We supply actuators to a large maker of classroom robot kits, which reopens our prices every year.
For its next kit we need a micro analog hobby servo of the 9 g class, packed with its horns and screws.

1. Volume: 500,000 a year. Production cost: at most US$1.40 packed, and 3% less each year after.
2. Travel: 300° for command pulses of 500 to 2,500 µs. Speed: 500°/s at 6 V, unloaded.
3. Torque at 6 V: 0.039 N m in normal work (about 0.26 kg hung 15 mm from the axis) and 0.118 N m in stall.
4. Supply: 4.8 to 6 V, and at most 3.9 W in stall. The drive must switch off after 5 s of blockage.
5. Children will turn the horn by hand. The servo must survive being forced right round, either way, powered or not, and then return to its commanded angle.
6. Play felt at the horn: at most 2.5°.
7. Mounting: our customer's panel has an opening of 23 x 12.5 mm, with a notch of 4.5 x 1 mm in the middle of one end for the lead. Two 2 mm screws hold the servo, 27.8 mm apart. It may take 36 mm over its fixing points, 18.5 mm below the panel's face and 20 mm above it with a horn fitted.
8. The output must also take the horns already in classrooms: 40 serrations 0.18 mm deep, 4.7 mm over the crests, held by a 2 mm screw.
9. Lead: 250 mm, with a three-way plug for 0.64 mm square pins at 2.54 mm pitch. A tug on it must not reach the electrical joints.
10. Horns for one-way, two-way and four-way linkages, with main arms that take a 0.9 mm link wire at least 13 mm from the axis.
11. Mass of the whole kit: at most 12.5 g.
12. Use: indoors and dry, 10 to 35 °C, 30 to 70% relative humidity.

---

**Three loads, one narrow body**

1. **Load cases.** The output must run free at 500°/s (83 rpm), stall at 0.118 N m, and survive a child's hand. The hand has no known limit, so the servo must set one. The body is 22.5 x 12 mm, which leaves 0.5 mm each way in the opening.

**From motor to horn**

2. **Motor.** A brushed motor 10 mm round, 8 mm over its flats and 12 mm long fits across the case. At 24,000 rpm it needs about 258:1, which gives 558°/s before gear drag. With 14 ohms and 2.18 mN m/A it stalls at (0.43 - 0.038) A x 2.18 = 0.85 mN m. The output then gives 0.85 x 258 x 0.6 = 0.13 N m, if the gears are 60% efficient. A 9 ohm winding of the same constant would draw 0.67 A (4.0 W), over the limit.

3. **Four spur stages.** They are 8:48, 10:38, 9:31 and 7:23 teeth, in modules 0.2, 0.25, 0.3 and 0.4. Three stages would need 6.4:1 each. A 7-tooth last pinion of module 0.4 would then drive a 45-tooth wheel, 18 mm across, in a 12 mm case.

4. **Three shaft lines.** A line for each stage would take 5.6 + 6 + 6 + 6 = 23.6 mm between the end axes, longer than the body. So the first gear and the clutch gear share a fixed pin, and the second gear runs free on the output's line. The largest wheel is 9.82 mm across, inside 10.4 mm between the walls.

**Surviving the hand**

5. **A slip clutch instead of metal gears.** Without a clutch, a jerk on the horn meets the motor's inertia times 258². Metal gears would bear more of that, but cost and weigh more. A clutch keeps every gear a moulding, which serves the price.

6. **Its place.** On the output it would have to hold 180 N mm. On the third compound gear it holds 180 / 3.29 = 55 N mm, and only the last mesh lies beyond it.

7. **Wavy face teeth.** A smooth disc of 3.2 mm mean radius and friction 0.1 would need 55 / 0.32 = 172 N. Thirty-six face teeth with 54° flanks need a conical spring of 3 N/mm, squeezed by 2.75 mm to 8 N. The wheel sinks 0.26 mm to slip. I estimate slip at 0.18 N m on the output, greased, against the motor's 0.13 N m.

8. **Last mesh.** At slip it carries 180 / 4.6 = 39 N, so both its gears are PA6-GF30. The first two gears and the motor pinion are plain PA6. The clutch wheel is acetal, which keeps its friction in damp air.

**Knowing the angle**

9. **Sensor.** An endless potentiometer with 330° of track sits under the output, beyond the clutch, so slipping doesn't lose the angle. A magnet and a Hall chip would have no gap in the track, but cost more. The output has no stop, since it must turn right round.

10. **Sensor shaft.** It ties output and potentiometer together and is the output's lower bearing. A 12 N push at a 15 mm horn, plus 42 N from the teeth, puts about 15 N on the deck. That bends the shaft at the gear's underside with 15 x 6.5 = 100 N mm; over 0.17 mm³ this is about 590 MPa. Brass would bend, so it is 304 stainless, 1.2 mm across and hardened by cold extrusion. It must come out at least half hard, which yields at about 760 MPa.

11. **Bearings.** All are plain, for the price. The output's 4.95 mm journal runs in a bush 1.5 mm long with 0.06 mm of play. The free gears have 0.03 mm on their shafts. The gear pin is hardened 420 stainless, 1.16 mm across.

**Case, board and lead**

12. **Split across, not lengthwise.** A lengthwise split would put half of each shaft's seat in each moulding. Here the deck of the middle case holds the motor's boss, the pin and the sensor shaft in one moulding, and the top cover holds both upper seats. The top cover is PBT-GF30, which fills the tower's 0.7 mm wall. The middle case and bottom cover are ABS: with the whole case in PBT-GF30 and 1.2 mm cores in the lead, the kit would weigh 13.6 g, 1.1 g too much. Both plastics hold the centres in damp air. ABS is only about a quarter as stiff, but 15 N across the deck's 12 x 1 mm section stretches the 6 mm between the shafts by 15 x 6 / (12 x 2,300) = 0.003 mm.

13. **Electrics.** One board in the bottom cover is soldered straight to the motor and the potentiometer, without wires. Its controller cuts the bridge after 5 s. By then a stall has put in 2.6 W x 5 s = 13 J, which warms a 3.3 g motor by about 9 °C on average; the winding gets hotter, and its peak is still to be worked out. The lead's 0.9 mm cores are clamped in a 0.75 mm notch at the seam; 1.2 mm cores would carry 0.5 g more insulation.

**Making**

- Case pieces, gears and horns: injection moulded, which suits 500,000 a year. Case walls have 0.5° of draft. Compound gears are filled through three points, to stay round. Bores need 0.01 mm, so their inserts are corrected after the first shots.
- Clutch collar: stamped from C260 brass.
- Gear pin: cut and headed to length, hardened, ground. Sensor shaft: cold headed, tumbled.
- Board: two-layer FR4. Label: die-cut PET.
- Bought: motor, potentiometer, spring, lead with plug, and all screws.

**Assembly and service**

1. Put wheel, spring and collar on the clutch pinion, and hot-stake its end.
2. Press the gear pin into the middle case. Insert the sensor shaft, with PAO grease where it runs in the deck, and press the potentiometer onto it.
3. Press the pinion onto the motor, and the motor into its pocket.
4. Solder on the programmed board, with its lead.
5. Add first gear, second gear, clutch and output gear; grease them with a PAO grease, since ester oils can crack ABS.
6. Fit the top cover. Its walls find the deck's lips before it meets the pin.
7. Fit the bottom cover and drive four 1.2 x 19 mm screws lightly, since a distorted case binds the gears.
8. Test, including the greased clutch's slip both ways; label and bag.

The four screws open the case again. The clutch is replaced whole. A horn is started by hand and drawn home by its screw, which keeps the load off the deck.

**Check against the brief**

1. Cost: not costed, so neither the US$1.40 nor the 3% less each year is shown; both need quotes. Moulded gears, plain bearings, a bought motor and direct soldering serve it.
2. Travel: the 330° track covers 300°; the response to the pulses is to be tested. Speed: to be tested; 558°/s before gear drag.
3. Torque: to be tested; 0.13 N m in stall rests on the assumed efficiency. The 0.039 N m of normal work is 30% of that.
4. Stall power: met, 6²/14 = 2.6 W of the 3.9 W allowed. Cut-off: to be tested. On 4.8 V the servo is slower and weaker.
5. Forcing by hand: to be tested. If the output is left in the track's 30° gap, the controller drives it out blind, always the same way, until the track reads again.
6. Play: to be tested; estimated at 1.8°.
7. Mounting: met in size. Body 22.5 x 12 mm, holes 27.8 mm apart, 32.5 mm over the tabs (limit 36), 16.4 mm below the panel's face (18.5), and 17.5 mm above it to the horn screw's head (20). With the body pushed to the far end, the lead has 1.5 mm to pass through; its 0.9 mm cores must bend sharply there, which is to be tested.
8. Existing horns: met in size, with 40 serrations 0.18 mm deep, 4.7 mm over the crests, and a 1.7 mm pilot hole for the 2 mm screw.
9. Lead and plug: met; 250 mm, and three ways at 2.54 mm for 0.64 mm pins. Tug: to be tested.
10. Horns: met; the shortest main arm has its last 1 mm hole at 14.6 mm, beyond the 13 mm asked.
11. Mass: not shown until the kit is weighed, since little is to spare and the sum leaves out grease and solder. The case has 0.97 cm³ of PBT-GF30 and 1.57 cm³ of ABS: 0.97 x 1.53 + 1.57 x 1.05 = 3.1 g. I count 4.0 g for motor and potentiometer, 3.1 for the case, 1.4 for lead and plug, 1.4 for screws, 1.1 for gears, clutch and shafts, 0.9 for horns and 0.4 for the board: 12.3 g, or 0.2 g under the 12.5 g allowed.
12. Climate: to be tested. There are no seals, and days of very damp air may make some servos run stiffly. The nylon gears' swelling at 70% humidity must be worked out against the 0.02 mm left for it.

Weak spots still open: the slip torque follows the grease. With very little friction the motor can slip the clutch on 6 V; with more, the last mesh is loaded harder, and damp nylon has little to spare there. Slip tests must fix the grease and the spring's load, and the tooth stress must be worked out at the highest slip torque. The ABS deck is a weaker seat for the sensor shaft than PBT-GF30. A horn pressed on with 40 N puts 40 / 0.94 = 43 MPa under the shaft's shoulder, about where ABS yields, so before release the shoulder needs a wider foot, low enough to pass under the first gear. The shaft's bore there also wears sooner, so the play after long running is to be tested.

design.py (build123d, millimetres) builds the pieces and their assembly, and ends with product, the parts list, where each made piece names the folder of its shop programs. Its other words: bodies: what moves as one, the first standing still; joins: how the copies of a body hold; joints: a tree, each at 0 in the pose drawn; couples: gears, screws, belts and cables; cables: drawn only; order: each copy with the way it comes from, and how far; show: about six seconds of the product at work; set: formed after fitting; beside: lies by the product; yearly: how many are made in a year; spec: the ratings, loads, sizes and flows of such a product; drives: what moves each axis; tools: tool points with their payload; tolerances: datums, sizes and fits that matter, by piece.

FILE: design.py
"""Micro servo, 9 g class, 300 degrees, with a slip clutch; shown with its lead, three horns and three screws.

Most pieces of the servo are drawn with X along the case, Y across it and Z from the base toward the spline.
Sizes that end in _z are heights above the base."""
from math import acos, atan2, cos, degrees, pi, radians, sin, tan

from build123d import *


# Case
case_l, case_w, wall, draft_angle = 22.5, 12, 0.9, 0.5
low_seam_z, deck_z, box_z, tower_z = 5.6, 16.4, 23.3, 27.5
corner_r, box_corner_r, tab_corner_r, edge_r = 1, 0.35, 0.6, 0.25
tab_span, tab_t, tab_hole_d, tab_hole_pitch, tab_slot_w = 32.5, 2.4, 2.2, 27.8, 1.2
tower_d, lobe_d, seam_chamfer = 11.4, 6.6, 0.1
dimple_d, dimple_depth, pip_d = 1.6, 0.2, 0.6
notch_w, notch_depth = 2.4, 0.6
label_l, label_w, label_t, label_r, label_z = 20.4, 6.2, 0.1, 0.5, 12.8
deck_t, floor_t = 1, 0.8
cover_wall = 0.8  # the top cover is thinner, to clear the wheels
screw_x, screw_y, boss_r, channel_d, channel_w = 9.9, 4.65, 1.3, 1.5, 1.1
screw_hole_d, pilot_d, pilot_depth = 1.3, 1, 3.9
case_screw_d, case_screw_l, case_point_l, case_head_d, case_head_h = 1.2, 19, 0.3, 2, 0.55
lip_gap, deck_lip_h, deck_lip_w, deck_lip_break = 0.05, 1, 0.8, 7
side_lip_l, side_lip_w, side_lip_h = 16, 0.4, 0.6
tower_bore_d, lobe_bore_d, wheel_room_d, wheel_room_h = 10.15, 5, 10.35, 2.8
rib_r, rib_bite, rib_l = 0.3, 0.1, 3  # crush ribs
lead_in, inside_r = 0.15, 0.25

# Gear train: (module, pinion's teeth, wheel's teeth, profile shift, pinion's dedendum in modules); 258:1 in all
# The contact ratios are 1.2 to 1.3, and over 1.1 with all play taken up. The lash at the output is about 1.8 degrees.
stage_1, stage_2, stage_3, stage_4 = (0.2, 8, 48, 0.35, 1.35), (0.25, 10, 38, 0.35, 1.3), (0.3, 9, 31, 0.3, 1.18), (0.4, 7, 23, 0.35, 1.18)
pressure_angle, backlash, root_round = 22.5, 0.03, 0.4  # degrees, mm, modules
pinion_addendum, wheel_addendum, wheel_root_gap = 0.9, 1, 0.06  # modules, modules, mm; the round roots clear the corners of the tips
swell_room = 0.02  # the nylon wheels of gears 1 and 2 swell in damp air, so they are this much smaller in radius
press_room = 0.02  # the motor's pinion grows on its knurl, so the teeth of gear 1's wheel are this much thinner


def centres(stage):
    return stage[0] * (stage[1] + stage[2]) / 2


def ratio(stage):
    return stage[2] / stage[1]


output_x = case_l / 2 - 5.8
pin_x = output_x - centres(stage_4)
motor_x = pin_x - centres(stage_1)

# Shafts. Bores and teeth come from hard inserts, corrected after the first shots to 0.01, nylon as conditioned
running_play, thrust_play, end_play, pin_chamfer = 0.03, 0.05, 0.2, 0.1
pin_d, pin_l, pin_z, pin_press, push_play = 1.16, 12.8, 14.2, 0.01, 0.01
pin_boss_d, pin_boss_h, upper_boss_d, upper_boss_z = 2.6, 0.2, 2, 26.25
shaft_d, shaft_flat, shaft_press, upper_flat_l = 1.2, 0.35, 0.01, 1.8
lower_flat = shaft_flat + 0.03  # it bites into the potentiometer's rotor, so that the thinnest shaft has no lash there
shaft_length_tol, pin_length_tol = 0.06, 0.07  # plus or minus: the shaft sets two end plays, and the pin stands between blind seats
key_rib_r, key_rib_pitch, key_rib_bite, key_relief = 0.1, 0.55, 0.05, 0.02
shaft_z, shaft_top_z, shoulder_d, shoulder_h = 12, 25.6, 1.8, 1.25
pin_bore_d, shaft_bore_d, shaft_socket_d = pin_d + running_play, shaft_d + running_play, shaft_d - shaft_press
knurl_depth, knurl_teeth = 0.05, 16

# Gears: underside, face of the wheel, length over all; gears 1 and 2 stand thrust_play above what carries them
motor_pinion_z, motor_pinion_l, motor_pinion_bore_d, motor_hub_d, motor_hub_l = 16.05, 1.9, 0.75, 2.2, 0.4
gear_1_z, gear_1_face, gear_1_l = deck_z + pin_boss_h + thrust_play, 0.8, 2.5
gear_2_z, gear_2_face, gear_2_l = deck_z + shoulder_h + thrust_play, 1.1, 4.65
gates, gate_r, gate_well_d, gate_well_depth = 3, 2.4, 1.2, 0.2
output_z, output_face, output_core_depth = gear_2_z + gear_2_l + 2 * thrust_play, 3.95, 2.4
output_rim_d, output_hub_d = 5.4, 3.2

# Output shaft
journal_d, journal_z, tip_z = 4.95, 28.1, 31.2
journal_play, bush_d, bush_z, bush_room_d = 0.06, 6.4, 26, 6.7
journal_bore_d, thrust_z = journal_d + journal_play, bush_z - 3 * thrust_play
spline_d = 4.7  # the micro servo's standard spline
spline_depth, spline_teeth = 0.18, 40
horn_pilot_d = 1.7
horn_pilot_depth = 4.5

# Clutch: a steel spring presses wavy face teeth of the wheel into those of the pinion's flange
# The flanks stand at 54 degrees. Greased, 8 N hold 55 N mm: 0.18 N m on the output, 1.4 times the stall torque.
# To slip, the wheel sinks 0.26, and the spring then gives 9 N.
clutch_z, clutch_web, cup_d, flange_play = gear_1_z + gear_1_l + thrust_play, 0.6, 7.3, 0.08
waves, wave_h, wave_r, wave_floor, wave_inner_r, wave_outer_r = 36, 0.4, 0.1, 0.03, 2.9, 3.55
web_cone_d, web_cone_h, flange_boss_d, flange_boss_h = 3.3, 0.25, 5.6, 0.25
clutch_flange_t, clutch_lift, shank_d, spigot_d, relief_d = 0.65, 0.35, 2.6, 2.3, 1.3
collar_d, collar_rise, collar_flange_d, collar_flange_t = 3, 0.25, 4.8, 0.35
collar_l, stake_d, stake_play = collar_flange_t + collar_rise, 2.9, 0.1
spring_wire, spring_small_d, spring_large_d, spring_turns, spring_end_turns = 0.5, 3.8, 6.6, 2.8, 0.7  # diameters to the wire's centre
spring_fitted, spring_free, spring_rate = 1.05, 3.8, 3  # mm, mm, N/mm
spring_z = clutch_z + collar_flange_t
wave_z = spring_z + spring_fitted + clutch_web
clutch_wheel_z, clutch_pinion_z = clutch_z + clutch_lift, wave_z + wave_h + clutch_flange_t

# Motor (M10 size) and potentiometer
motor_d, motor_flats, motor_l, motor_cap_l, motor_gap = 10, 8, 12, 1.6, 0.15
motor_boss_d, motor_boss_h, motor_shaft_d, motor_shaft_l = 4, 0.55, 0.8, 2.7
motor_knurl_l, motor_rib_pitch = 2.1, 4
motor_tail_d, motor_tag_pitch, tag_l = 3, 6.4, 1.8
motor_foot_d, motor_foot_h, motor_foot_pitch = 1.2, 0.3, 5.6
motor_rear_wall, motor_seam, unit_play = 1, 0.15, 0.02
pot_w, pot_nose, pot_h, pot_seat_h, pot_play = 9.5, 4.9, 3.6, 3, 0.1
rotor_float = 0.2  # the potentiometer's rotor follows the shaft, and takes no side load
pot_rotor_d, pot_leg_x, pot_leg_pitch, leg_w, leg_t = 4, 1.5, 2.5, 0.6, 0.3
ceiling_z = deck_z - deck_t
divider_x = motor_x + motor_flats / 2 + motor_gap + wall

# Board
board_l, board_w, board_t, board_notch_r, board_hole_d, lead_hole_d = 20, 9.7, 0.8, 1.6, 3.2, 0.9
board_top_z = ceiling_z - motor_l - motor_foot_h
seat_r, seat_z = 2.1, board_top_z - board_t - end_play
lead_pad_x, lead_pad_l, lead_pad_pitch = 7.45, 2, 1.6

# Lead: three cores of 28 AWG, and its JR plug for 0.64 square pins at 2.54 pitch
core_d, core_pitch, clamp_h = 0.9, 0.9, 0.75
lead_z = low_seam_z - clamp_h / 2
plug_pitch, plug_l, plug_w, plug_t, plug_grip_l, plug_grip_w, plug_bevel = 2.54, 14.4, 7.6, 2.6, 5.4, 8.1, 0.4
way_w, way_h, plug_nose, mouth_w = 1.9, 1.7, 0.8, 1
window_y, window_l, tongue_l, tongue_slot_w = -2.7, 2.2, 3.4, 0.8
lance_y, lance_l = 3.5, 0.5
socket_w, socket_l, contact_l, strip_t = 1.6, 5, 10.5, 0.15

# Horns: an arm is (direction, hub to the centre of its tip, width at the hub, width at the tip)
hub_d, hub_h, arm_t, horn_web = 7, 4.2, 1.5, 0.9
horn_press = 0.03  # a horn needs 20 to 40 N to go on, drawn by its screw, and doesn't rock
horn_socket_depth, horn_screw_hole_d, horn_recess_d = 2.5, 2.2, 4.8
link_hole_d, link_pitch, first_link = 1, 2, 5
single_arms = [(0, 15, 6, 4)]
double_arms = [(0, 14.6, 5.6, 3.8), (180, 14.6, 5.6, 3.8)]
cross_arms = [(0, 17.2, 7, 4), (180, 15.2, 7, 4), (90, 7.4, 3.8, 3.8), (270, 7.4, 3.8, 3.8)]

# Loose screws: 2 mm thread-forming, flanged, with a cross recess
screw_d, flange_d, flange_t = 2, 4.6, 0.5
mount_screw_l, mount_point_l, mount_head_d, mount_head_h = 8, 1.2, 3.4, 1.1
horn_screw_l, horn_point_l, horn_head_d, horn_head_h = 4, 0.3, 3.6, 1.3

UP = (Align.CENTER, Align.CENTER, Align.MIN)
DOWN = (Align.CENTER, Align.CENTER, Align.MAX)
corners = [(sx * screw_x, sy * screw_y) for sx in (-1, 1) for sy in (-1, 1)]
motor_corners, lead_corners = corners[:2], corners[2:]


def level(z):
    return Plane.XY.offset(z)


def polar(r, angle):
    return r * cos(angle), r * sin(angle)


# ---------------------------------------------------------------- outlines

def teeth(z, module, count, shift, addendum, dedendum, turn, thinner=0):
    """Involute spur teeth with fully rounded roots, at height z; the first tooth points along turn (radians)."""
    alpha = radians(pressure_angle)
    pitch_r = module * count / 2
    base_r, tip_r, root_r = pitch_r * cos(alpha), pitch_r + module * (shift + addendum), pitch_r + module * (shift - dedendum)
    start_r = max(base_r, root_r + root_round * module)

    def half(r):
        roll = acos(base_r / r)
        return (pi / 2 + 2 * shift * tan(alpha) - (backlash / 2 + thinner) / module) / count + tan(alpha) - alpha - tan(roll) + roll

    flank = [(r, half(r)) for r in (start_r + share * (tip_r - start_r) for share in (0, 0.1, 0.35, 0.65, 1))]
    step = 2 * pi / count
    rise, fall = [polar(r, turn - h) for r, h in flank], [polar(r, turn + h) for r, h in flank[::-1]]
    with BuildLine() as tooth:
        Spline(*rise)
        ThreePointArc(rise[-1], polar(tip_r, turn), fall[0])
        Spline(*fall)
        ThreePointArc(fall[-1], polar(root_r, turn + step / 2), polar(start_r, turn + step - half(start_r)))
    with BuildSketch(level(z)) as outline:
        make_face([edge.rotate(Axis.Z, degrees(k * step)) for k in range(count) for edge in tooth.edges()])
    return outline.sketch


def pinion_teeth(z, stage):
    """A stage's pinion, with a tooth toward +X."""
    return teeth(z, stage[0], stage[1], stage[3], pinion_addendum, stage[4], 0)


def wheel_teeth(z, stage, smaller=0, thinner=0):
    """A stage's wheel, with a gap toward -X; smaller comes off its radius, thinner off each tooth."""
    module, _, count, shift, _ = stage
    return teeth(z, module, count, -shift - smaller / module, wheel_addendum, pinion_addendum + wheel_root_gap / module, pi + pi / count, thinner)


def serration(z, d, depth, count):
    """A spline or straight knurl, d over its crests."""
    with BuildSketch(level(z)) as outline:
        Polygon(*[polar(d / 2 - depth * (k % 2), k * pi / count) for k in range(2 * count)], align=None)
    return outline.sketch


def spline(z, play=0):
    return serration(z, spline_d + play, spline_depth, spline_teeth)


def knurl(z, bore):
    """Its roots lie on the bore that is pressed over it."""
    return serration(z, bore + 2 * knurl_depth, knurl_depth, knurl_teeth)


def flatted(z, d, across):
    """A circle with two flats, which face along X."""
    with BuildSketch(level(z)) as outline:
        Circle(d / 2)
        Rectangle(across, d + 1, mode=Mode.INTERSECT)
    return outline.sketch


def wave_section(r):
    """A face tooth of the clutch, cut across at radius r. It widens with r, so that its flanks are screw faces."""
    half = r * tan(pi / waves) * (1 - wave_floor / wave_h)
    with BuildSketch(Plane.YZ.offset(r), mode=Mode.PRIVATE) as section:
        Polygon((-half, wave_floor), (half, wave_floor), (0, wave_h), align=None)
        fillet(section.vertices().sort_by(Axis.Y)[-1], wave_r)
    return section.sketch


def wave_ring(outer_r):
    """The clutch's face teeth. Sharp, they would reach from z = 0 to wave_h."""
    with BuildPart(mode=Mode.PRIVATE) as tooth:
        loft([wave_section(wave_inner_r), wave_section(outer_r)], ruled=True)
    return [tooth.part.rotate(Axis.Z, k * 360 / waves) for k in range(waves)]


def shaft_socket(z, relief=0):
    """The D-shaped hole for either end of the sensor shaft."""
    with BuildSketch(level(z)) as outline:
        Circle(shaft_socket_d / 2)
        with Locations((shaft_flat - shaft_press / 2 + relief, 0)):
            Rectangle(shaft_d, 2 * shaft_d, align=(Align.MIN, Align.CENTER), mode=Mode.SUBTRACT)
    return outline.sketch


def case_outline(z):
    """The outside of the middle case and the bottom cover."""
    with BuildSketch(level(z)) as outline:
        RectangleRounded(case_l, case_w, corner_r)
    return outline.sketch


def room(z, inset=0, boss=boss_r, wall=wall):
    """The inside of the walls, less the four screw bosses."""
    with BuildSketch(level(z)) as outline:
        Rectangle(case_l - 2 * (wall + inset), case_w - 2 * (wall + inset))
        with Locations(*corners):
            Circle(boss + inset, mode=Mode.SUBTRACT)
        fillet(outline.vertices(), 2 * inside_r)
    return outline.sketch


def motor_pocket(z):
    return Pos(motor_x, 0) * flatted(z, motor_d + 2 * motor_gap, motor_flats + 2 * motor_gap)


def channel(z, x, y):
    """Beside the motor there is no room for a wall round a screw, so its hole opens into the motor's pocket."""
    with BuildSketch(level(z)) as outline:
        with Locations(Pos(x, y) * Rot(0, 0, degrees(atan2(-y, motor_x - x)))):
            Circle(channel_d / 2)
            Rectangle(boss_r, channel_w, align=(Align.MIN, Align.CENTER))
    return outline.sketch


def tower_outline(z, tower, lobe):
    with BuildSketch(level(z)) as outline:
        with Locations((output_x, 0)):
            Circle(tower / 2)
        with Locations((pin_x, 0)):
            Circle(lobe / 2)
    return outline.sketch


def pot_outline(z, width):
    """The potentiometer's body: round at one end, square where the legs leave."""
    with BuildSketch(level(z)) as outline:
        Circle(width / 2)
        Rectangle(pot_nose + (width - pot_w) / 2, width, align=(Align.MAX, Align.CENTER))
    return outline.sketch


def hollow(outline, depth, rounded=True):
    """A drafted pocket; its floor is rounded unless another pocket goes on from it."""
    with BuildPart(mode=Mode.PRIVATE) as pocket:
        extrude(outline, depth)
        draft(pocket.faces().filter_by(Axis.Z, reverse=True), Plane(outline.face()), draft_angle)
        if rounded:
            fillet(pocket.edges().group_by(Axis.Z)[-1], inside_r)
    return pocket.part


def rim_at(part, z, d, x=0):
    """The round edge of that diameter, at that height, about the axis at x."""
    return [e for e in part.edges().filter_by(GeomType.CIRCLE) if abs(e.radius - d / 2) < 0.02 and (e.arc_center - Vector(x, 0, z)).length < 0.01]


# ---------------------------------------------------------------- case

def make_top_cover():
    roof_z, tower_roof_z = box_z - cover_wall, tower_z - cover_wall
    with BuildPart() as cover:
        with BuildSketch(level(deck_z)):
            RectangleRounded(case_l, case_w, box_corner_r)
        extrude(amount=box_z - deck_z, taper=draft_angle)
        fillet(cover.edges().group_by(Axis.Z)[-1], edge_r / 2)
        with BuildSketch(level(deck_z)):
            RectangleRounded(tab_span, case_w, tab_corner_r)
        extrude(amount=tab_t, taper=draft_angle)
        with BuildSketch(Plane.XZ):
            for end in (-1, 1):
                x, z = end * (case_l / 2 - tab_t * tan(radians(draft_angle))), deck_z + tab_t
                with Locations((x, z)):
                    Rectangle(2 * edge_r, 2 * edge_r)
                with Locations((x + end * edge_r, z + edge_r)):
                    Circle(edge_r, mode=Mode.SUBTRACT)
        extrude(amount=case_w / 2 - 2 * box_corner_r, both=True)  # blends at the tabs' roots
        # Mounting holes of the micro servo standard, open to the tab ends
        with BuildSketch(level(deck_z)):
            with PolarLocations(tab_hole_pitch / 2, 2):
                Circle(tab_hole_d / 2)
                Rectangle(tab_span - tab_hole_pitch, tab_slot_w, align=(Align.MIN, Align.CENTER))
        extrude(amount=tab_t, mode=Mode.SUBTRACT)
        extrude(tower_outline(box_z, tower_d, lobe_d), tower_z - box_z, taper=draft_angle)
        fillet(cover.edges().group_by(Axis.Z)[-1], edge_r)
        with BuildSketch(level(box_z)):
            with Locations((motor_x, 0)):
                Circle(dimple_d / 2)
                Circle(pip_d / 2, mode=Mode.SUBTRACT)
        extrude(amount=-dimple_depth, mode=Mode.SUBTRACT)
        # Gear room, the pin's upper seat and the screws' pilot holes
        add(hollow(room(deck_z, wall=cover_wall), roof_z - deck_z), mode=Mode.SUBTRACT)
        add(hollow(tower_outline(deck_z, tower_bore_d, lobe_bore_d), tower_roof_z - deck_z), mode=Mode.SUBTRACT)
        with Locations((output_x, 0, deck_z)):
            Cylinder(wheel_room_d / 2, wheel_room_h, align=UP, mode=Mode.SUBTRACT)  # clears gear 2, where the tab backs the wall
        with Locations((pin_x, 0, upper_boss_z)):
            Cylinder(upper_boss_d / 2, tower_roof_z - upper_boss_z, align=UP)
            Cylinder((pin_d + push_play) / 2, pin_z + pin_l + 2 * thrust_play - upper_boss_z, align=UP, mode=Mode.SUBTRACT)
        with Locations(*[(x, y, deck_z) for x, y in corners]):
            Cylinder(pilot_d / 2, pilot_depth, align=UP, mode=Mode.SUBTRACT)
            Cone(screw_hole_d / 2, pilot_d / 2, 2 * lead_in, align=UP, mode=Mode.SUBTRACT)
        # The output's upper bearing, a bush that reaches down into the gear
        with Locations((output_x, 0, bush_z)):
            Cylinder(bush_d / 2, tower_roof_z - bush_z, align=UP)
            Cylinder(journal_bore_d / 2, tower_z - bush_z, align=UP, mode=Mode.SUBTRACT)
        chamfer(rim_at(cover, bush_z, journal_bore_d, output_x) + rim_at(cover, upper_boss_z, pin_d + push_play, pin_x), lead_in)
    return cover.part


def make_middle_case():
    with BuildPart() as case:
        extrude(case_outline(low_seam_z), deck_z - low_seam_z, taper=draft_angle)
        chamfer(case.edges().group_by(Axis.Z)[0], seam_chamfer)
        # Motor pocket, sensor room and sensor pocket
        add(hollow(motor_pocket(low_seam_z), ceiling_z - low_seam_z), mode=Mode.SUBTRACT)
        for x, y in motor_corners:
            add(hollow(channel(low_seam_z, x, y), ceiling_z - low_seam_z, rounded=False), mode=Mode.SUBTRACT)
        with BuildSketch(level(low_seam_z), mode=Mode.PRIVATE) as sensor_room:
            add(room(0))
            with Locations((divider_x, 0)):
                Rectangle(case_l, case_w, align=(Align.MIN, Align.CENTER), mode=Mode.INTERSECT)
        add(hollow(sensor_room.sketch, ceiling_z - pot_seat_h - low_seam_z, rounded=False), mode=Mode.SUBTRACT)
        extrude(Pos(output_x, 0) * pot_outline(ceiling_z, pot_w + pot_play), -pot_seat_h, mode=Mode.SUBTRACT)
        with BuildSketch(level(ceiling_z)):
            with Locations((divider_x, 0)):
                Rectangle(output_x - divider_x, pot_w + pot_play, align=(Align.MIN, Align.CENTER))
            with Locations((output_x - pot_nose - pot_play / 2, 0)):
                Rectangle(case_l, pin_boss_d + wall, align=(Align.MAX, Align.CENTER), mode=Mode.SUBTRACT)
        extrude(amount=-pot_seat_h, mode=Mode.SUBTRACT)  # cored out on both sides of the pin's boss
        # Tapered crush ribs grip the motor's flats and the potentiometer
        stand_off = rib_r - rib_bite
        ribs = [(motor_x + s * (motor_flats / 2 + stand_off), t * motor_rib_pitch / 2) for s in (-1, 1) for t in (-1, 1)]
        ribs += [(x, t * (pot_w / 2 + stand_off)) for x in (pot_leg_x, output_x) for t in (-1, 1)]
        ribs += [(output_x + pot_w / 2 + stand_off, 0), (output_x - pot_nose - stand_off, 0)]
        with Locations(*[(x, y, ceiling_z) for x, y in ribs]):
            Cone(rib_bite, rib_r, rib_l, align=DOWN)
        # Grooves for the bottom cover's lips
        with GridLocations(0, case_w - 2 * wall, 1, 2), Locations((0, 0, low_seam_z)):
            Box(side_lip_l + 2 * lip_gap, 2 * (side_lip_w + lip_gap), side_lip_h + end_play, align=UP, mode=Mode.SUBTRACT)
        # Lips that locate the top cover before it meets the pin, broken where gear 1 turns
        with BuildSketch(level(deck_z)):
            add(room(0, lip_gap, wall=cover_wall))
            add(room(0, lip_gap + deck_lip_w, wall=cover_wall), mode=Mode.SUBTRACT)
            with Locations((pin_x, 0)):
                Rectangle(deck_lip_break, case_w, mode=Mode.SUBTRACT)
        extrude(amount=deck_lip_h)
        chamfer(case.edges().group_by(Axis.Z)[-1], 2 * lead_in)
        # The pin's tight seat, the motor's seat, the output's lower bearing, and the screws' holes
        with Locations((pin_x, 0, deck_z)):
            Cylinder(pin_boss_d / 2, pin_boss_h, align=UP)
        with Locations((pin_x, 0, pin_z)):
            Cylinder((pin_d - pin_press) / 2, pin_l, align=UP, mode=Mode.SUBTRACT)
        with Locations((motor_x, 0, ceiling_z)):
            Cylinder((motor_boss_d + push_play) / 2, deck_t, align=UP, mode=Mode.SUBTRACT)
        with Locations((output_x, 0, ceiling_z)):
            Cylinder(shaft_bore_d / 2, deck_t, align=UP, mode=Mode.SUBTRACT)
        with Locations(*[(x, y, low_seam_z) for x, y in corners]):
            Cylinder(screw_hole_d / 2, deck_z - low_seam_z, align=UP, mode=Mode.SUBTRACT)
        chamfer(rim_at(case, deck_z + pin_boss_h, pin_d - pin_press, pin_x) + rim_at(case, ceiling_z, motor_boss_d + push_play, motor_x), lead_in)
        chamfer(rim_at(case, deck_z, shaft_bore_d, output_x), pin_chamfer)
    return case.part


def make_bottom_cover():
    """Drawn base upward, with its seam at z = 0."""
    seat, floor = low_seam_z - seat_z, low_seam_z - floor_t
    with BuildPart() as cover:
        extrude(case_outline(0), low_seam_z, taper=draft_angle)
        chamfer(cover.edges().group_by(Axis.Z)[0], seam_chamfer)
        # Room for the board, with a seat in each corner
        for outline in (room(0), motor_pocket(0), *(channel(0, x, y) for x, y in motor_corners)):
            add(hollow(outline, seat, rounded=False), mode=Mode.SUBTRACT)
        add(hollow(room(seat, lip_gap, seat_r), floor - seat), mode=Mode.SUBTRACT)
        with GridLocations(0, case_w - 2 * wall + side_lip_w, 1, 2):
            Box(side_lip_l, side_lip_w, side_lip_h, align=DOWN)
        # Notches for the screw heads
        with BuildSketch(level(low_seam_z)):
            with GridLocations(case_l, case_w, 2, 2):
                RectangleRounded(2 * notch_w, 2 * notch_w, case_head_d / 2)
        extrude(amount=-notch_depth, mode=Mode.SUBTRACT)
        with Locations(*corners):
            Cylinder(screw_hole_d / 2, low_seam_z, align=UP, mode=Mode.SUBTRACT)
        # The notch that clamps the lead: it squeezes the cores by a sixth
        with Locations(((case_l - wall) / 2, 0)):
            Box(2 * wall, 3 * core_pitch + lip_gap, clamp_h, align=UP, mode=Mode.SUBTRACT)
    return cover.part


def make_label():
    with BuildPart() as label:
        with BuildSketch():
            RectangleRounded(label_l, label_w, label_r)
        extrude(amount=label_t)
    return label.part


# ---------------------------------------------------------------- gear train

def make_motor_pinion():
    with BuildPart() as pinion:
        Cylinder(motor_hub_d / 2, motor_hub_l, align=UP)
        extrude(pinion_teeth(motor_hub_l, stage_1), motor_pinion_l - motor_hub_l)
        Cylinder(motor_pinion_bore_d / 2, motor_pinion_l, align=UP, mode=Mode.SUBTRACT)
        chamfer(rim_at(pinion, 0, motor_pinion_bore_d), lead_in)
    return pinion.part


def compound_gear(wheel, pinion, face, length, bore, thinner=0):
    """A wheel and the next stage's pinion in one piece."""
    with BuildPart() as gear:
        extrude(wheel_teeth(0, wheel, swell_room, thinner), face)
        extrude(pinion_teeth(face, pinion), length - face)
        Cylinder(bore / 2, length, align=UP, mode=Mode.SUBTRACT)
        chamfer(rim_at(gear, 0, bore), pin_chamfer)
        with PolarLocations(gate_r, gates):
            Cylinder(gate_well_d / 2, gate_well_depth, align=UP, mode=Mode.SUBTRACT)  # sinks the gates' scars
    return gear.part


def make_first_gear():
    return compound_gear(stage_1, stage_2, gear_1_face, gear_1_l, pin_bore_d, press_room)


def make_second_gear():
    return compound_gear(stage_2, stage_3, gear_2_face, gear_2_l, shaft_bore_d)


def make_clutch_wheel():
    """Face teeth above its web, the spring below. It is guided on the pinion's shank and on its flange, so that it can't cock"""
    web_z, floor_z = spring_z + spring_fitted - clutch_wheel_z, wave_z + wave_floor - clutch_wheel_z
    face = clutch_pinion_z - clutch_wheel_z
    with BuildPart() as wheel:
        extrude(wheel_teeth(0, stage_3), face)
        Cylinder(cup_d / 2, web_z, align=UP, mode=Mode.SUBTRACT)
        with Locations((0, 0, floor_z)):
            Cylinder(cup_d / 2, face, align=UP, mode=Mode.SUBTRACT)
        with Locations((0, 0, web_z)):
            Cone(web_cone_d / 2, wave_inner_r, web_cone_h, align=DOWN)  # the web thickens inside the spring's cone
        Cylinder((shank_d + running_play) / 2, face, align=UP, mode=Mode.SUBTRACT)
        chamfer(rim_at(wheel, face, cup_d) + rim_at(wheel, floor_z, shank_d + running_play), pin_chamfer)
        with Locations((0, 0, floor_z - wave_floor)):
            add(wave_ring(cup_d / 2 + wave_r))
    return wheel.part


def make_clutch_pinion():
    """The last stage's pinion, the flange with the face teeth, and the shank that carries wheel and collar
    Its spigot is hot-staked over the collar: the tool has a pilot in the bore, and stops on the collar's flange.
    """
    flange_z, teeth_z, length = wave_z + wave_h - clutch_z, clutch_pinion_z - clutch_z, upper_boss_z - thrust_play - clutch_z
    with BuildPart() as pinion:
        Cylinder(stake_d / 2, collar_rise, align=UP)
        Cylinder(spigot_d / 2, collar_l, align=UP)
        with Locations((0, 0, collar_l)):
            Cylinder(shank_d / 2, teeth_z - collar_l, align=UP)
        with Locations((0, 0, flange_z - wave_floor)):
            Cylinder((cup_d - flange_play) / 2, clutch_flange_t + wave_floor, align=UP)
        with Locations((0, 0, flange_z)):
            Cylinder(flange_boss_d / 2, flange_boss_h, align=DOWN)
        extrude(pinion_teeth(teeth_z, stage_4), length - teeth_z)
        Cylinder(pin_bore_d / 2, length, align=UP, mode=Mode.SUBTRACT)
        Cylinder(relief_d / 2, collar_l, align=UP, mode=Mode.SUBTRACT)  # staking can't close the running bore
        with Locations(Location((0, 0, flange_z), (180, 0, 180 / waves))):
            add(wave_ring(wave_outer_r))
    return pinion.part


def make_clutch_spring():
    """Conical, so that its coils nest; at its fitted length, with both ends lying flat"""
    steps, way = round(15 * spring_turns), []
    for k in range(steps + 1):
        turn = spring_turns * k / steps
        rise = min(max((turn - spring_end_turns) / (spring_turns - 2 * spring_end_turns), 0), 1)
        d = spring_small_d + (spring_large_d - spring_small_d) * k / steps
        way.append((*polar(d / 2, 2 * pi * turn), spring_wire / 2 + (spring_fitted - spring_wire) * (1 - cos(pi * rise)) / 2))
    with BuildPart() as spring:
        with BuildLine() as coil:
            Spline(*way)
        with BuildSketch(Plane(coil.line @ 0, z_dir=coil.line % 0)):
            Circle(spring_wire / 2)
        sweep(path=coil.line)
    return spring.part


def make_clutch_collar():
    """The spring's seat, a stamped washer. Its raised middle centres the spring, and sinks the pinion's staked head"""
    foot_r = collar_d / 2 + collar_rise
    with BuildPart() as collar:
        Cylinder(collar_flange_d / 2, collar_flange_t, align=UP)
        with Locations((0, 0, collar_flange_t)):
            Cone(foot_r, collar_d / 2, collar_rise, align=UP)
        Cone(foot_r, collar_d / 2, collar_rise, align=UP, mode=Mode.SUBTRACT)
        Cylinder(spigot_d / 2, collar_l, align=UP, mode=Mode.SUBTRACT)
    return collar.part


def make_output_gear():
    thrust, journal, tip = thrust_z - output_z, journal_z - output_z, tip_z - output_z
    with BuildPart() as gear:
        extrude(wheel_teeth(0, stage_4), output_face)
        with Locations((0, 0, thrust)):
            Cylinder(bush_room_d / 2, output_face, align=UP, mode=Mode.SUBTRACT)  # room for the cover's bush
        Cylinder(journal_d / 2, journal, align=UP)
        chamfer(rim_at(gear, journal, journal_d), (journal_d - spline_d) / 3)
        extrude(spline(journal), tip - journal)
        with BuildSketch(Plane.XZ):
            Polygon((spline_d / 2 - 2 * lead_in, tip), (spline_d / 2 + lead_in, tip - 3 * lead_in), (spline_d / 2 + lead_in, tip), align=None)
        revolve(axis=Axis.Z, mode=Mode.SUBTRACT)
        with Locations((0, 0, tip)):
            Cylinder(horn_pilot_d / 2, horn_pilot_depth, align=DOWN, mode=Mode.SUBTRACT)
        chamfer(rim_at(gear, tip, horn_pilot_d), lead_in)
        # Cored between rim and hub, with the sensor shaft's socket
        with BuildSketch():
            Circle(output_rim_d / 2)
            Circle(output_hub_d / 2, mode=Mode.SUBTRACT)
        extrude(amount=output_core_depth, mode=Mode.SUBTRACT)
        fillet(rim_at(gear, output_core_depth, output_rim_d) + rim_at(gear, output_core_depth, output_hub_d), inside_r)
        with BuildSketch():
            add(shaft_socket(0, key_relief))
            with Locations((shaft_flat + key_rib_r - key_rib_bite, 0)), GridLocations(0, key_rib_pitch, 1, 2):
                Circle(key_rib_r, mode=Mode.SUBTRACT)  # two ribs crush on the flat, so that the sensor has no lash
        extrude(amount=shaft_top_z - output_z, mode=Mode.SUBTRACT)
        Cylinder((shaft_d + push_play) / 2, shaft_top_z - upper_flat_l + end_play - output_z, align=UP, mode=Mode.SUBTRACT)
        chamfer(rim_at(gear, 0, shaft_d + push_play), lead_in)
    return gear.part


def make_gear_pin():
    """It is pressed into the deck, and its upper end stands in a blind seat in the lobe"""
    with BuildPart() as pin:
        Cylinder(pin_d / 2, pin_l, align=UP)
        chamfer(pin.edges().filter_by(GeomType.CIRCLE), pin_chamfer)
    return pin.part


def make_sensor_shaft():
    """It runs in the deck and stands on it by its shoulder, carries gear 2, and ties the potentiometer to the output"""
    length = shaft_top_z - shaft_z
    with BuildPart() as shaft:
        Cylinder(shaft_d / 2, length, align=UP)
        chamfer(shaft.edges().filter_by(GeomType.CIRCLE), lead_in)
        with Locations((0, 0, deck_z - shaft_z)):
            Cylinder(shoulder_d / 2, shoulder_h, align=UP)
        for flat, start, end in ((lower_flat, shaft_z, ceiling_z), (shaft_flat, shaft_top_z - upper_flat_l, shaft_top_z)):
            with Locations((flat, 0, start - shaft_z)):
                Box(shaft_d, shaft_d, end - start, align=(Align.MIN, Align.CENTER, Align.MIN), mode=Mode.SUBTRACT)
        chamfer([e for e in shaft.edges().filter_by(Axis.Y) if e.center().Z < pin_chamfer or e.center().Z > length - pin_chamfer], pin_chamfer)
    return shaft.part


# ---------------------------------------------------------------- electrics

def make_motor():
    """The can, and the plastic end cap with its tags and two feet, which keep the board clear; its front face is at z = 0"""
    with BuildPart() as motor:
        extrude(flatted(0, motor_d, motor_flats), -motor_l)
        chamfer(motor.edges().group_by(Axis.Z)[-1], 2 * lead_in)
        with BuildSketch(level(motor_cap_l - motor_l)):
            Circle(motor_d)
            add(flatted(0, motor_d - 2 * motor_seam, motor_flats - 2 * motor_seam), mode=Mode.SUBTRACT)
        extrude(amount=motor_seam, mode=Mode.SUBTRACT)
        Cylinder(motor_boss_d / 2, motor_boss_h, align=UP)
        with Locations((0, 0, -motor_l)):
            Cylinder(motor_tail_d / 2, motor_boss_h, align=DOWN)
            with GridLocations(0, motor_tag_pitch, 1, 2):
                Box(leg_w, leg_t, tag_l, align=DOWN)
            with GridLocations(motor_foot_pitch, 0, 2, 1):
                Cylinder(motor_foot_d / 2, motor_foot_h, align=DOWN)
        with Locations((0, 0, motor_rear_wall - motor_l)):
            Cylinder((motor_shaft_d + unit_play) / 2, motor_l, align=UP, mode=Mode.SUBTRACT)
    return motor.part


def make_motor_shaft():
    with BuildPart() as shaft:
        with Locations((0, 0, motor_rear_wall + unit_play - motor_l)):
            Cylinder(motor_shaft_d / 2, motor_l + motor_shaft_l - motor_knurl_l - motor_rear_wall - unit_play, align=UP)
        extrude(knurl(motor_shaft_l, motor_pinion_bore_d), -motor_knurl_l)
    return shaft.part


def make_potentiometer():
    """The body with its three legs; its top face is at z = 0"""
    with BuildPart() as pot:
        extrude(pot_outline(0, pot_w), -pot_h)
        chamfer(pot.edges().group_by(Axis.Z)[-1], 2 * lead_in)
        Cylinder((pot_rotor_d + rotor_float) / 2, pot_h, align=DOWN, mode=Mode.SUBTRACT)
        with GridLocations(0, pot_leg_pitch, 1, 3), Locations((pot_leg_x - output_x, 0, -pot_h)):
            Box(leg_t, leg_w, motor_l + tag_l - pot_h, align=DOWN)
    return pot.part


def make_potentiometer_rotor():
    with BuildPart() as rotor:
        with Locations((0, 0, -end_play)):
            Cylinder(pot_rotor_d / 2, pot_h - end_play, align=DOWN)
        extrude(shaft_socket(0), -pot_h, mode=Mode.SUBTRACT)
        with Locations((0, 0, -end_play)):
            Cone(shaft_flat - pin_chamfer, shaft_d / 2 + lead_in, 3 * lead_in, align=DOWN, mode=Mode.SUBTRACT)
    return rotor.part


def make_control_board():
    """Its parts stand on the upper face, which looks toward the bottom cover"""
    with BuildPart() as board:
        with BuildSketch():
            Rectangle(board_l, board_w)
            with Locations(*corners):
                Circle(board_notch_r, mode=Mode.SUBTRACT)
            with Locations((motor_x, 0)):
                Circle(board_hole_d / 2, mode=Mode.SUBTRACT)
                with GridLocations(0, motor_tag_pitch, 1, 2):
                    Circle(lead_hole_d / 2, mode=Mode.SUBTRACT)
            with Locations((pot_leg_x, 0)), GridLocations(0, pot_leg_pitch, 1, 3):
                Circle(lead_hole_d / 2, mode=Mode.SUBTRACT)
        extrude(amount=board_t)
    return board.part


def make_plug_housing():
    """JR servo plug: three ways at 2.54 pitch, its mouths toward -Y."""
    front, skin = -plug_l / 2, (plug_t - way_h) / 2
    with BuildPart() as plug:
        Box(plug_w, plug_l, plug_t, align=UP)
        chamfer(plug.edges().filter_by(Axis.Y).group_by(Axis.Z)[0], plug_bevel)
        with Locations((0, (plug_l - plug_grip_l) / 2)):
            Box(plug_grip_w, plug_grip_l, plug_t, align=UP)
        with GridLocations(plug_pitch, 0, 3, 1):
            with Locations((0, plug_nose, plug_t / 2)):
                Box(way_w, plug_l, way_h, mode=Mode.SUBTRACT)
            with Locations((0, front, plug_t / 2)):
                Box(mouth_w, 4 * plug_nose, mouth_w, mode=Mode.SUBTRACT)
            with Locations((0, window_y, plug_t)):
                Box(way_w, window_l, plug_t / 2, align=DOWN, mode=Mode.SUBTRACT)
        # Slots free the three latch tongues
        with GridLocations(plug_pitch, 0, 4, 1), Locations((0, window_y + tongue_l / 2, plug_t)):
            Box(tongue_slot_w, tongue_l + window_l, skin + strip_t, align=DOWN, mode=Mode.SUBTRACT)
    return plug.part


def make_plug_contact():
    """Crimp socket for a 0.64 square pin; its mouth is at y = 0."""
    along = (Align.CENTER, Align.MIN, Align.CENTER)
    with BuildPart() as contact:
        Box(socket_w, socket_l, way_h, align=along)
        Box(socket_w - 2 * strip_t, socket_l, way_h - 2 * strip_t, align=along, mode=Mode.SUBTRACT)
        with Locations((0, lance_y, way_h / 2)):
            Box(socket_w, lance_l, 3 * strip_t, align=DOWN, mode=Mode.SUBTRACT)  # the notch for the housing's latch
        with Locations((0, 0, (strip_t - way_h) / 2)):
            Box(socket_w, contact_l, strip_t, align=along)
        with BuildSketch(Plane.XZ.offset(-contact_l)):
            Circle(way_h / 2 - strip_t / 2)
            Circle(core_pitch / 2, mode=Mode.SUBTRACT)
        extrude(amount=socket_l / 2)
    return contact.part


# ---------------------------------------------------------------- horns and screws

def horn(arms):
    """It lies on its arms; the socket for the 4.7 spline looks up, the screw's recess down."""
    web_z = hub_h - horn_socket_depth - horn_web
    with BuildPart() as part:
        with BuildSketch():
            for angle, length, root, tip in arms:
                lean = atan2(root - tip, 2 * length)
                x, y = length + tip / 2 * sin(lean), tip / 2 * cos(lean)
                with Locations(Rot(0, 0, angle)):
                    Polygon((0, -y - x * tan(lean)), (x, -y), (x, y), (0, y + x * tan(lean)), align=None)
                    with Locations((length, 0)):
                        Circle(tip / 2)
                    with Locations(*[(length - k * link_pitch, 0) for k in range(int((length - first_link) / link_pitch) + 1)]):
                        Circle(link_hole_d / 2, mode=Mode.SUBTRACT)
        extrude(amount=arm_t)
        Cylinder(hub_d / 2, hub_h, align=UP)
        fillet(rim_at(part, hub_h, hub_d), edge_r)
        extrude(spline(hub_h, -horn_press), -horn_socket_depth, mode=Mode.SUBTRACT)
        with Locations((0, 0, hub_h)):
            Cone(spline_d / 2 - 2 * spline_depth, spline_d / 2 + lead_in, 3 * lead_in, align=DOWN, mode=Mode.SUBTRACT)
        Cylinder(horn_recess_d / 2, web_z, align=UP, mode=Mode.SUBTRACT)
        Cylinder(horn_screw_hole_d / 2, hub_h, align=UP, mode=Mode.SUBTRACT)
    return part.part


def make_single_horn():
    return horn(single_arms)


def make_double_horn():
    return horn(double_arms)


def make_cross_horn():
    return horn(cross_arms)


def screw(d, length, point, head_d, head_h, flange=0):
    """A thread-forming screw with a cross recess, and a flange if one is given."""
    top = head_h + (flange_t if flange else 0)
    with BuildPart() as part:
        Cylinder(head_d / 2, top, align=UP)
        fillet(part.edges().sort_by(Axis.Z)[-1], 0.6 * head_h)
        if flange:
            Cylinder(flange / 2, flange_t, align=UP)
            fillet(rim_at(part, flange_t, flange), flange_t / 2)
        Cylinder(d / 2, length - point, align=DOWN)
        with Locations((0, 0, point - length)):
            Cone(d / 2 - 0.6 * point, d / 2, point, align=DOWN)
        for plane in (Plane.XZ, Plane.YZ):
            with BuildSketch(plane):
                Polygon((-0.33 * head_d, top), (-0.1 * head_d, 0.2 * top), (0.1 * head_d, 0.2 * top), (0.33 * head_d, top), align=None)
            extrude(amount=0.08 * head_d, both=True, mode=Mode.SUBTRACT)
        with Locations((0, 0, top)):
            Cone(0.05 * head_d, 0.21 * head_d, 0.8 * top, align=DOWN, mode=Mode.SUBTRACT)
    return part.part


def make_case_screw():
    return screw(case_screw_d, case_screw_l, case_point_l, case_head_d, case_head_h)


def make_mounting_screw():
    return screw(screw_d, mount_screw_l, mount_point_l, mount_head_d, mount_head_h, flange_d)


def make_horn_screw():
    return screw(screw_d, horn_screw_l, horn_point_l, horn_head_d, horn_head_h, flange_d)


# ---------------------------------------------------------------- places

servo = Location((0, 0, case_w / 2), (90, 0, 0))
plug_place = Location((50.1, -33.6, 0), (0, 0, -5))
single_horn_place = Location((77.3, -1.8, 0), (0, 0, -94))
double_horn_place = Location((76.2, 31.6, 0), (0, 0, -91))
cross_horn_place = Location((99.6, 28.2, 0), (0, 0, -93))
mounting_screw_spots, horn_screw_spot, recess_turn = [(65.1, -42.5, 2), (74.5, -45.1, 0)], (84.1, -48.1, 0), 30  # x, y, heading


def on_axis(x, z):
    return servo * Pos(x, 0, z)


def spot(x, y, z):
    """A point of the servo, in the product's frame."""
    return list((servo * Pos(x, y, z)).position)


def lying(x, y, heading, shank):
    tilt = atan2((flange_d - screw_d) / 2, shank)
    return Pos(x, y, flange_d / 2 * cos(tilt)) * Rot(0, 0, heading) * Rot(90 - degrees(tilt), 0, 0) * Rot(0, 0, recess_turn)


# The lead's middle core on its way to the plug: x, y, z, and how far the ribbon leans over from upright
lead_way = [(14.6, -3.2, 6, 0), (16.9, 1.2, 6, 0), (16.6, 7.7, 5.7, 0), (14.3, 14.3, 5.5, 0), (11.3, 22.3, 5.5, 0), (9.8, 31.5, 5.5, 0),
            (12.4, 44.1, 5.5, 0), (18.2, 60, 5.5, 0), (24.4, 76, 5.5, 0), (29.2, 88.1, 5.5, 0), (34.8, 95.7, 5.5, -5), (42.9, 98.6, 5.5, -10),
            (50.3, 96.8, 5.5, -5), (55.5, 91.7, 5, 10), (57.3, 84.8, 4.3, 35), (57.4, 75.8, 3.5, 60), (56.9, 57, 2, 80), (55.4, 35.7, 1, 90),
            (53.2, 16.3, 0.6, 90), (50.8, -2, 0.6, 90), (50.1, -14.4, 0.8, 90)]


def core(k):
    """The way of one core from its pad to its contact; k is -1 for ground, 0 for supply, 1 for signal."""
    pad_z = board_top_z + core_d / 2
    inside = [spot(x, k * pitch, z) for x, pitch, z in ((lead_pad_x - lead_pad_l / 3, lead_pad_pitch, pad_z), (case_l / 2 - wall / 2, core_pitch, lead_z))]
    middle = [Vector(inside[-1]), *(Vector(row[:3]) for row in lead_way), (plug_place * Pos(0, plug_l / 2, plug_t / 2)).position]
    way = [["case", p, [1, 0, 0]] for p in inside]
    for before, here, after, row in zip(middle, middle[1:], middle[2:], lead_way):
        heading = ((here - before).normalized() + (after - here).normalized()).normalized()
        left, lean = Vector(0, 0, 1).cross(heading).normalized(), radians(row[3])
        way.append(["case", list(here + (heading.cross(left) * cos(lean) + left * sin(lean)) * k * core_pitch), list(heading)])
    into = list(-plug_place.y_axis.direction)
    for y in (plug_l / 2, plug_nose + socket_l + 1 - plug_l / 2):
        way.append(["case", list((plug_place * Pos(k * plug_pitch, y, plug_t / 2)).position), into])
    return way

if __name__ == "__main__":
    case_screw, mounting_screw, contact = make_case_screw(), make_mounting_screw(), make_plug_contact()
    label_y = case_w / 2 - (label_z - low_seam_z) * tan(radians(draft_angle))
    assembly = Compound(children=[
        servo * make_middle_case(),  # Middle case-1
        servo * make_top_cover(),  # Top cover-1
        on_axis(0, low_seam_z) * Rot(180, 0, 0) * make_bottom_cover(),  # Bottom cover-1
        *[servo * Location((x, y, notch_depth), (180, 0, 0)) * case_screw for x, y in corners],  # Case screw
        servo * Location((0, label_y, label_z), (draft_angle - 90, 0, 0)) * make_label(),  # Label-1
        on_axis(motor_x, ceiling_z) * make_motor(),  # Motor-1
        on_axis(motor_x, ceiling_z) * make_motor_shaft(),  # Motor shaft-1
        on_axis(motor_x, motor_pinion_z) * make_motor_pinion(),  # Motor pinion-1
        on_axis(pin_x, pin_z) * make_gear_pin(),  # Gear pin-1
        on_axis(pin_x, gear_1_z) * make_first_gear(),  # First gear-1
        on_axis(output_x, gear_2_z) * make_second_gear(),  # Second gear-1
        on_axis(pin_x, clutch_wheel_z) * make_clutch_wheel(),  # Clutch wheel-1
        on_axis(pin_x, spring_z) * make_clutch_spring(),  # Clutch spring-1
        on_axis(pin_x, clutch_z) * make_clutch_pinion(),  # Clutch pinion-1
        on_axis(pin_x, clutch_z) * make_clutch_collar(),  # Clutch collar-1
        on_axis(output_x, output_z) * make_output_gear(),  # Output gear-1
        on_axis(output_x, shaft_z) * make_sensor_shaft(),  # Sensor shaft-1
        on_axis(output_x, ceiling_z) * make_potentiometer(),  # Potentiometer-1
        on_axis(output_x, ceiling_z) * make_potentiometer_rotor(),  # Potentiometer rotor-1
        on_axis(0, board_top_z) * Rot(180, 0, 0) * make_control_board(),  # Control board-1
        plug_place * make_plug_housing(),  # Plug housing-1
        *[plug_place * Pos(k * plug_pitch, plug_nose - plug_l / 2, plug_t / 2) * contact for k in (-1, 0, 1)],  # Plug contact
        single_horn_place * make_single_horn(),  # Single horn-1
        double_horn_place * make_double_horn(),  # Double horn-1
        cross_horn_place * make_cross_horn(),  # Cross horn-1
        *[lying(*where, mount_screw_l - mount_point_l) * mounting_screw for where in mounting_screw_spots],  # Mounting screw
        lying(*horn_screw_spot, horn_screw_l - horn_point_l) * make_horn_screw(),  # Horn screw-1
    ])

OUT, IN, ABOVE = [0, -1, 0], [0, 1, 0], [0, 0, 1]
BLACK, NATURAL = "#333335 plastic", "#f1f0ee plastic"
# The winding gives 2.18 mN m/A. With the gears' efficiency of 0.6, the output stalls at 0.1 N m on 4.8 V and 0.13 on 6 V, under the clutch's setting
MOTOR = "brushed DC motor M10, 10 x 8 x 12, 6 V, 14 ohm, 24000 rpm at 38 mA, stall 0.85 mN m, plastic end cap, knurled 0.8 mm shaft"
SENSOR = "rotary potentiometer 9.5 mm, 5k linear, 330 deg, endless, floating hollow rotor"
SPRING = (f"conical compression spring, music wire {spring_wire}, outside {spring_large_d + spring_wire:g} to {spring_small_d + spring_wire:g}, "
          f"free length {spring_free}, constant rate {spring_rate} N/mm")
PLUG = f"servo power and signal lead, 3 x 28 AWG, {core_d} mm over each core, 250 mm, with JR plug, 6 V DC 3 A"
case_screws = [f"Case screw-{k}" for k in (1, 2, 3, 4)]
contacts = [f"Plug contact-{k}" for k in (1, 2, 3)]
loose = ["Single horn-1", "Double horn-1", "Cross horn-1", "Mounting screw-1", "Mounting screw-2", "Horn screw-1"]


def thread(d, pitch, length):
    return [{"male": True, "d": d, "pitch": -pitch, "from": [0, 0, 0], "to": [0, 0, -length]}]


def hinge(name, x, z, **more):
    return {"name": name, "type": "hinge", "on": "case", "moves": name, "at": spot(x, 0, z), "axis": OUT, **more}


product = {
    "name": "Micro hobby servo, 9 g, 300 degrees, with slip clutch",
    "yearly": 500000,
    "pieces": {
        # Glass-filled PBT holds the upper seats, and fills the tower's thin wall; ABS makes the other two pieces lighter
        "Top cover": {"folder": "top_cover", "material": "PBT-GF30", "finish": BLACK},
        "Middle case": {"folder": "middle_case", "material": "ABS", "finish": BLACK},
        "Bottom cover": {"folder": "bottom_cover", "material": "ABS", "finish": BLACK},
        "Label": {"folder": "label", "material": "PET", "finish": "white plastic"},
        "Motor pinion": {"folder": "motor_pinion", "material": "PA6", "finish": NATURAL},
        "First gear": {"folder": "first_gear", "material": "PA6", "finish": NATURAL},
        "Second gear": {"folder": "second_gear", "material": "PA6", "finish": NATURAL},
        # Acetal keeps the clutch's friction in damp air
        "Clutch wheel": {"folder": "clutch_wheel", "material": "acetal (POM)", "finish": NATURAL},
        # The last stage is glass-filled: its teeth carry 39 N when the clutch slips
        "Clutch pinion": {"folder": "clutch_pinion", "material": "PA6-GF30", "finish": NATURAL, "set": True},
        "Clutch collar": {"folder": "clutch_collar", "material": "brass C260", "finish": "brass"},
        "Output gear": {"folder": "output_gear", "material": "PA6-GF30", "finish": "#2a2a2a plastic"},
        "Gear pin": {"folder": "gear_pin", "material": "stainless steel 420", "finish": "stainless steel"},
        "Sensor shaft": {"folder": "sensor_shaft", "material": "stainless steel 304", "finish": "stainless steel"},
        "Control board": {"folder": "control_board", "material": "FR4", "finish": "green plastic"},
        "Single horn": {"folder": "single_horn", "material": "PA6", "finish": NATURAL},
        "Double horn": {"folder": "double_horn", "material": "PA6", "finish": NATURAL},
        "Cross horn": {"folder": "cross_horn", "material": "PA6", "finish": NATURAL},
        "Motor": {"bought": MOTOR, "material": "steel", "finish": "zinc steel", "grams": 3.3},
        "Motor shaft": {"bought": MOTOR, "material": "steel", "finish": "steel", "grams": 0.05},
        "Clutch spring": {"bought": SPRING, "material": "spring steel", "finish": "steel", "grams": 0.07},
        "Potentiometer": {"bought": SENSOR, "material": "PBT", "finish": "#58b060 plastic", "grams": 0.5},
        "Potentiometer rotor": {"bought": SENSOR, "material": "PBT", "finish": "black plastic", "grams": 0.1},
        "Plug housing": {"bought": PLUG, "material": "PBT", "finish": "#3c3c40 plastic", "grams": 0.2},
        "Plug contact": {"bought": PLUG, "material": "phosphor bronze", "finish": "gold", "grams": 0.06},
        "Case screw": {"bought": "thread-forming screw for plastics 1.2 x 19, pan head, cross recess", "material": "steel", "finish": "nickel", "grams": 0.15,
                       "threads": thread(case_screw_d, 0.4, case_screw_l)},
        "Mounting screw": {"bought": "thread-forming screw 2 x 8, flanged pan head, cross recess", "material": "steel", "finish": "nickel", "grams": 0.27,
                           "threads": thread(screw_d, 0.8, mount_screw_l)},
        "Horn screw": {"bought": "thread-forming screw 2 x 4, flanged pan head, cross recess", "material": "steel", "finish": "nickel", "grams": 0.21,
                       "threads": thread(screw_d, 0.6, horn_screw_l)},
    },
    "bodies": {
        "case": ["Middle case-1"],
        "output": ["Output gear-1", "Sensor shaft-1", "Potentiometer rotor-1"],
        "clutch gear": ["Clutch pinion-1", "Clutch spring-1", "Clutch wheel-1", "Clutch collar-1"],
        "second gear": ["Second gear-1"],
        "first gear": ["First gear-1"],
        "rotor": ["Motor shaft-1", "Motor pinion-1"],
    },
    "joins": [
        ["Potentiometer-1", "Middle case-1", "press"],
        ["Motor-1", "Middle case-1", "press"],
        ["Motor pinion-1", "Motor shaft-1", "press"],
        ["Sensor shaft-1", "Output gear-1", "press"],
        ["Sensor shaft-1", "Potentiometer rotor-1", "press"],
        ["Gear pin-1", "Middle case-1", "press"],
        ["Clutch pinion-1", "Clutch collar-1", "stake"],
        ["Motor-1", "Control board-1", "solder"],
        ["Potentiometer-1", "Control board-1", "solder"],
        ["Label-1", "Middle case-1", "glue"],
    ],
    "joints": [
        # The range is the controller's; by hand the output turns all round
        hinge("output", output_x, (bush_z + tower_z) / 2, range=[-150, 150]),
        hinge("clutch gear", pin_x, clutch_pinion_z),
        hinge("second gear", output_x, gear_2_z + gear_2_l / 2),
        hinge("first gear", pin_x, gear_1_z + gear_1_l / 2),
        hinge("rotor", motor_x, ceiling_z),
    ],
    "couples": [
        {"follows": "clutch gear", "drive": "output", "ratio": -ratio(stage_4), "between": ["Clutch pinion-1", "Output gear-1"]},
        {"follows": "second gear", "drive": "clutch gear", "ratio": -ratio(stage_3), "between": ["Second gear-1", "Clutch wheel-1"]},
        {"follows": "first gear", "drive": "second gear", "ratio": -ratio(stage_2), "between": ["First gear-1", "Second gear-1"]},
        {"follows": "rotor", "drive": "first gear", "ratio": -ratio(stage_1), "between": ["Motor pinion-1", "First gear-1"]},
    ],
    "drives": [{"joint": "output", "by": ["Motor-1", "Motor shaft-1"], "rated": 0.039, "peak": 0.118, "speed": 500, "brake": False}],
    "tools": [{"on": "Output gear-1", "at": spot(output_x, 0, tip_z), "payload_kg": 0.26}],
    # Rail VIN, 4.8 to 6 V, 0.8 A at most: from the plug by the red core, back by the brown one; it feeds bridge U2 and regulator U3.
    # Rail +3V3, 5 mA: from U3 to controller U1, the bridge's logic and the potentiometer.
    # Potentiometer: U1's analog input; its legs are soldered into the board. Command pulse: by the orange core to U1.
    # There is no brake, fan or stop button.
    "cables": [{"d": core_d, "finish": colour, "through": core(k)} for k, colour in ((-1, "#8a5a50 plastic"), (0, "#ea6432 plastic"), (1, "#f9b836 plastic"))],
    "order": [
        {"put": ["Middle case-1"]},
        {"put": ["Gear pin-1"], "from": OUT, "travel": 10},
        {"put": ["Sensor shaft-1"], "from": OUT, "travel": 18},
        # An anvil backs the shaft's upper end. The rotor is turned to the flat, in plain view, and pressed on together with its body
        {"put": ["Potentiometer-1", "Potentiometer rotor-1"], "from": IN, "travel": 20},
        {"group": "motor", "steps": [{"put": ["Motor-1", "Motor shaft-1"]}, {"put": ["Motor pinion-1"], "from": OUT, "travel": 6}]},
        {"put": ["@motor"], "from": IN, "travel": 20},
        {"put": ["Control board-1"], "from": IN, "travel": 8},
        {"put": ["First gear-1"], "from": OUT, "travel": 14},
        {"put": ["Second gear-1"], "from": OUT, "travel": 14},
        {"group": "clutch", "steps": [{"put": ["Clutch pinion-1"]}, {"put": ["Clutch wheel-1"], "from": IN, "travel": 6},
                                      {"put": ["Clutch spring-1"], "from": IN, "travel": 6}, {"put": ["Clutch collar-1"], "from": IN, "travel": 4}]},
        {"put": ["@clutch"], "from": OUT, "travel": 12},
        {"put": ["Output gear-1"], "from": OUT, "travel": 10},
        # The teeth, shafts and clutch are greased now; the grease isn't drawn
        {"put": ["Top cover-1"], "from": OUT, "travel": 20},
        {"put": ["Bottom cover-1"], "from": IN, "travel": 10},
        {"put": case_screws, "from": IN, "travel": 22},
        {"put": ["Label-1"], "from": ABOVE, "travel": 8},
        {"put": ["Plug housing-1", *contacts], "from": ABOVE, "travel": 8},
        {"put": loose, "from": ABOVE, "travel": 8},
    ],
    "tolerances": {
        "Sensor shaft": {"features": [{"at": [0, 0, shaft_top_z - shaft_z], "place": shaft_length_tol},
                                      {"at": [0, (shaft_d + shoulder_d) / 4, deck_z - shaft_z], "place": shaft_length_tol}]},
        "Gear pin": {"features": [{"at": [0, 0, pin_l], "place": pin_length_tol}]},
    },
    "beside": loose,
    "show": [{"move": {"output": 150}, "seconds": 1.3}, {"move": {"output": -150}, "seconds": 2.2}, {"move": {"output": 60}, "seconds": 1.5},
             {"move": {"output": 0}, "seconds": 1}],
    "spec": {
        "grams": 12.3,
        "volts": 6,
        "watts": 3.9,
        "loads": [{"joint": "output", "newton_metres": 0.118}],
        "mates": [["Top cover-1", "holes 27.8"]],
    },
}
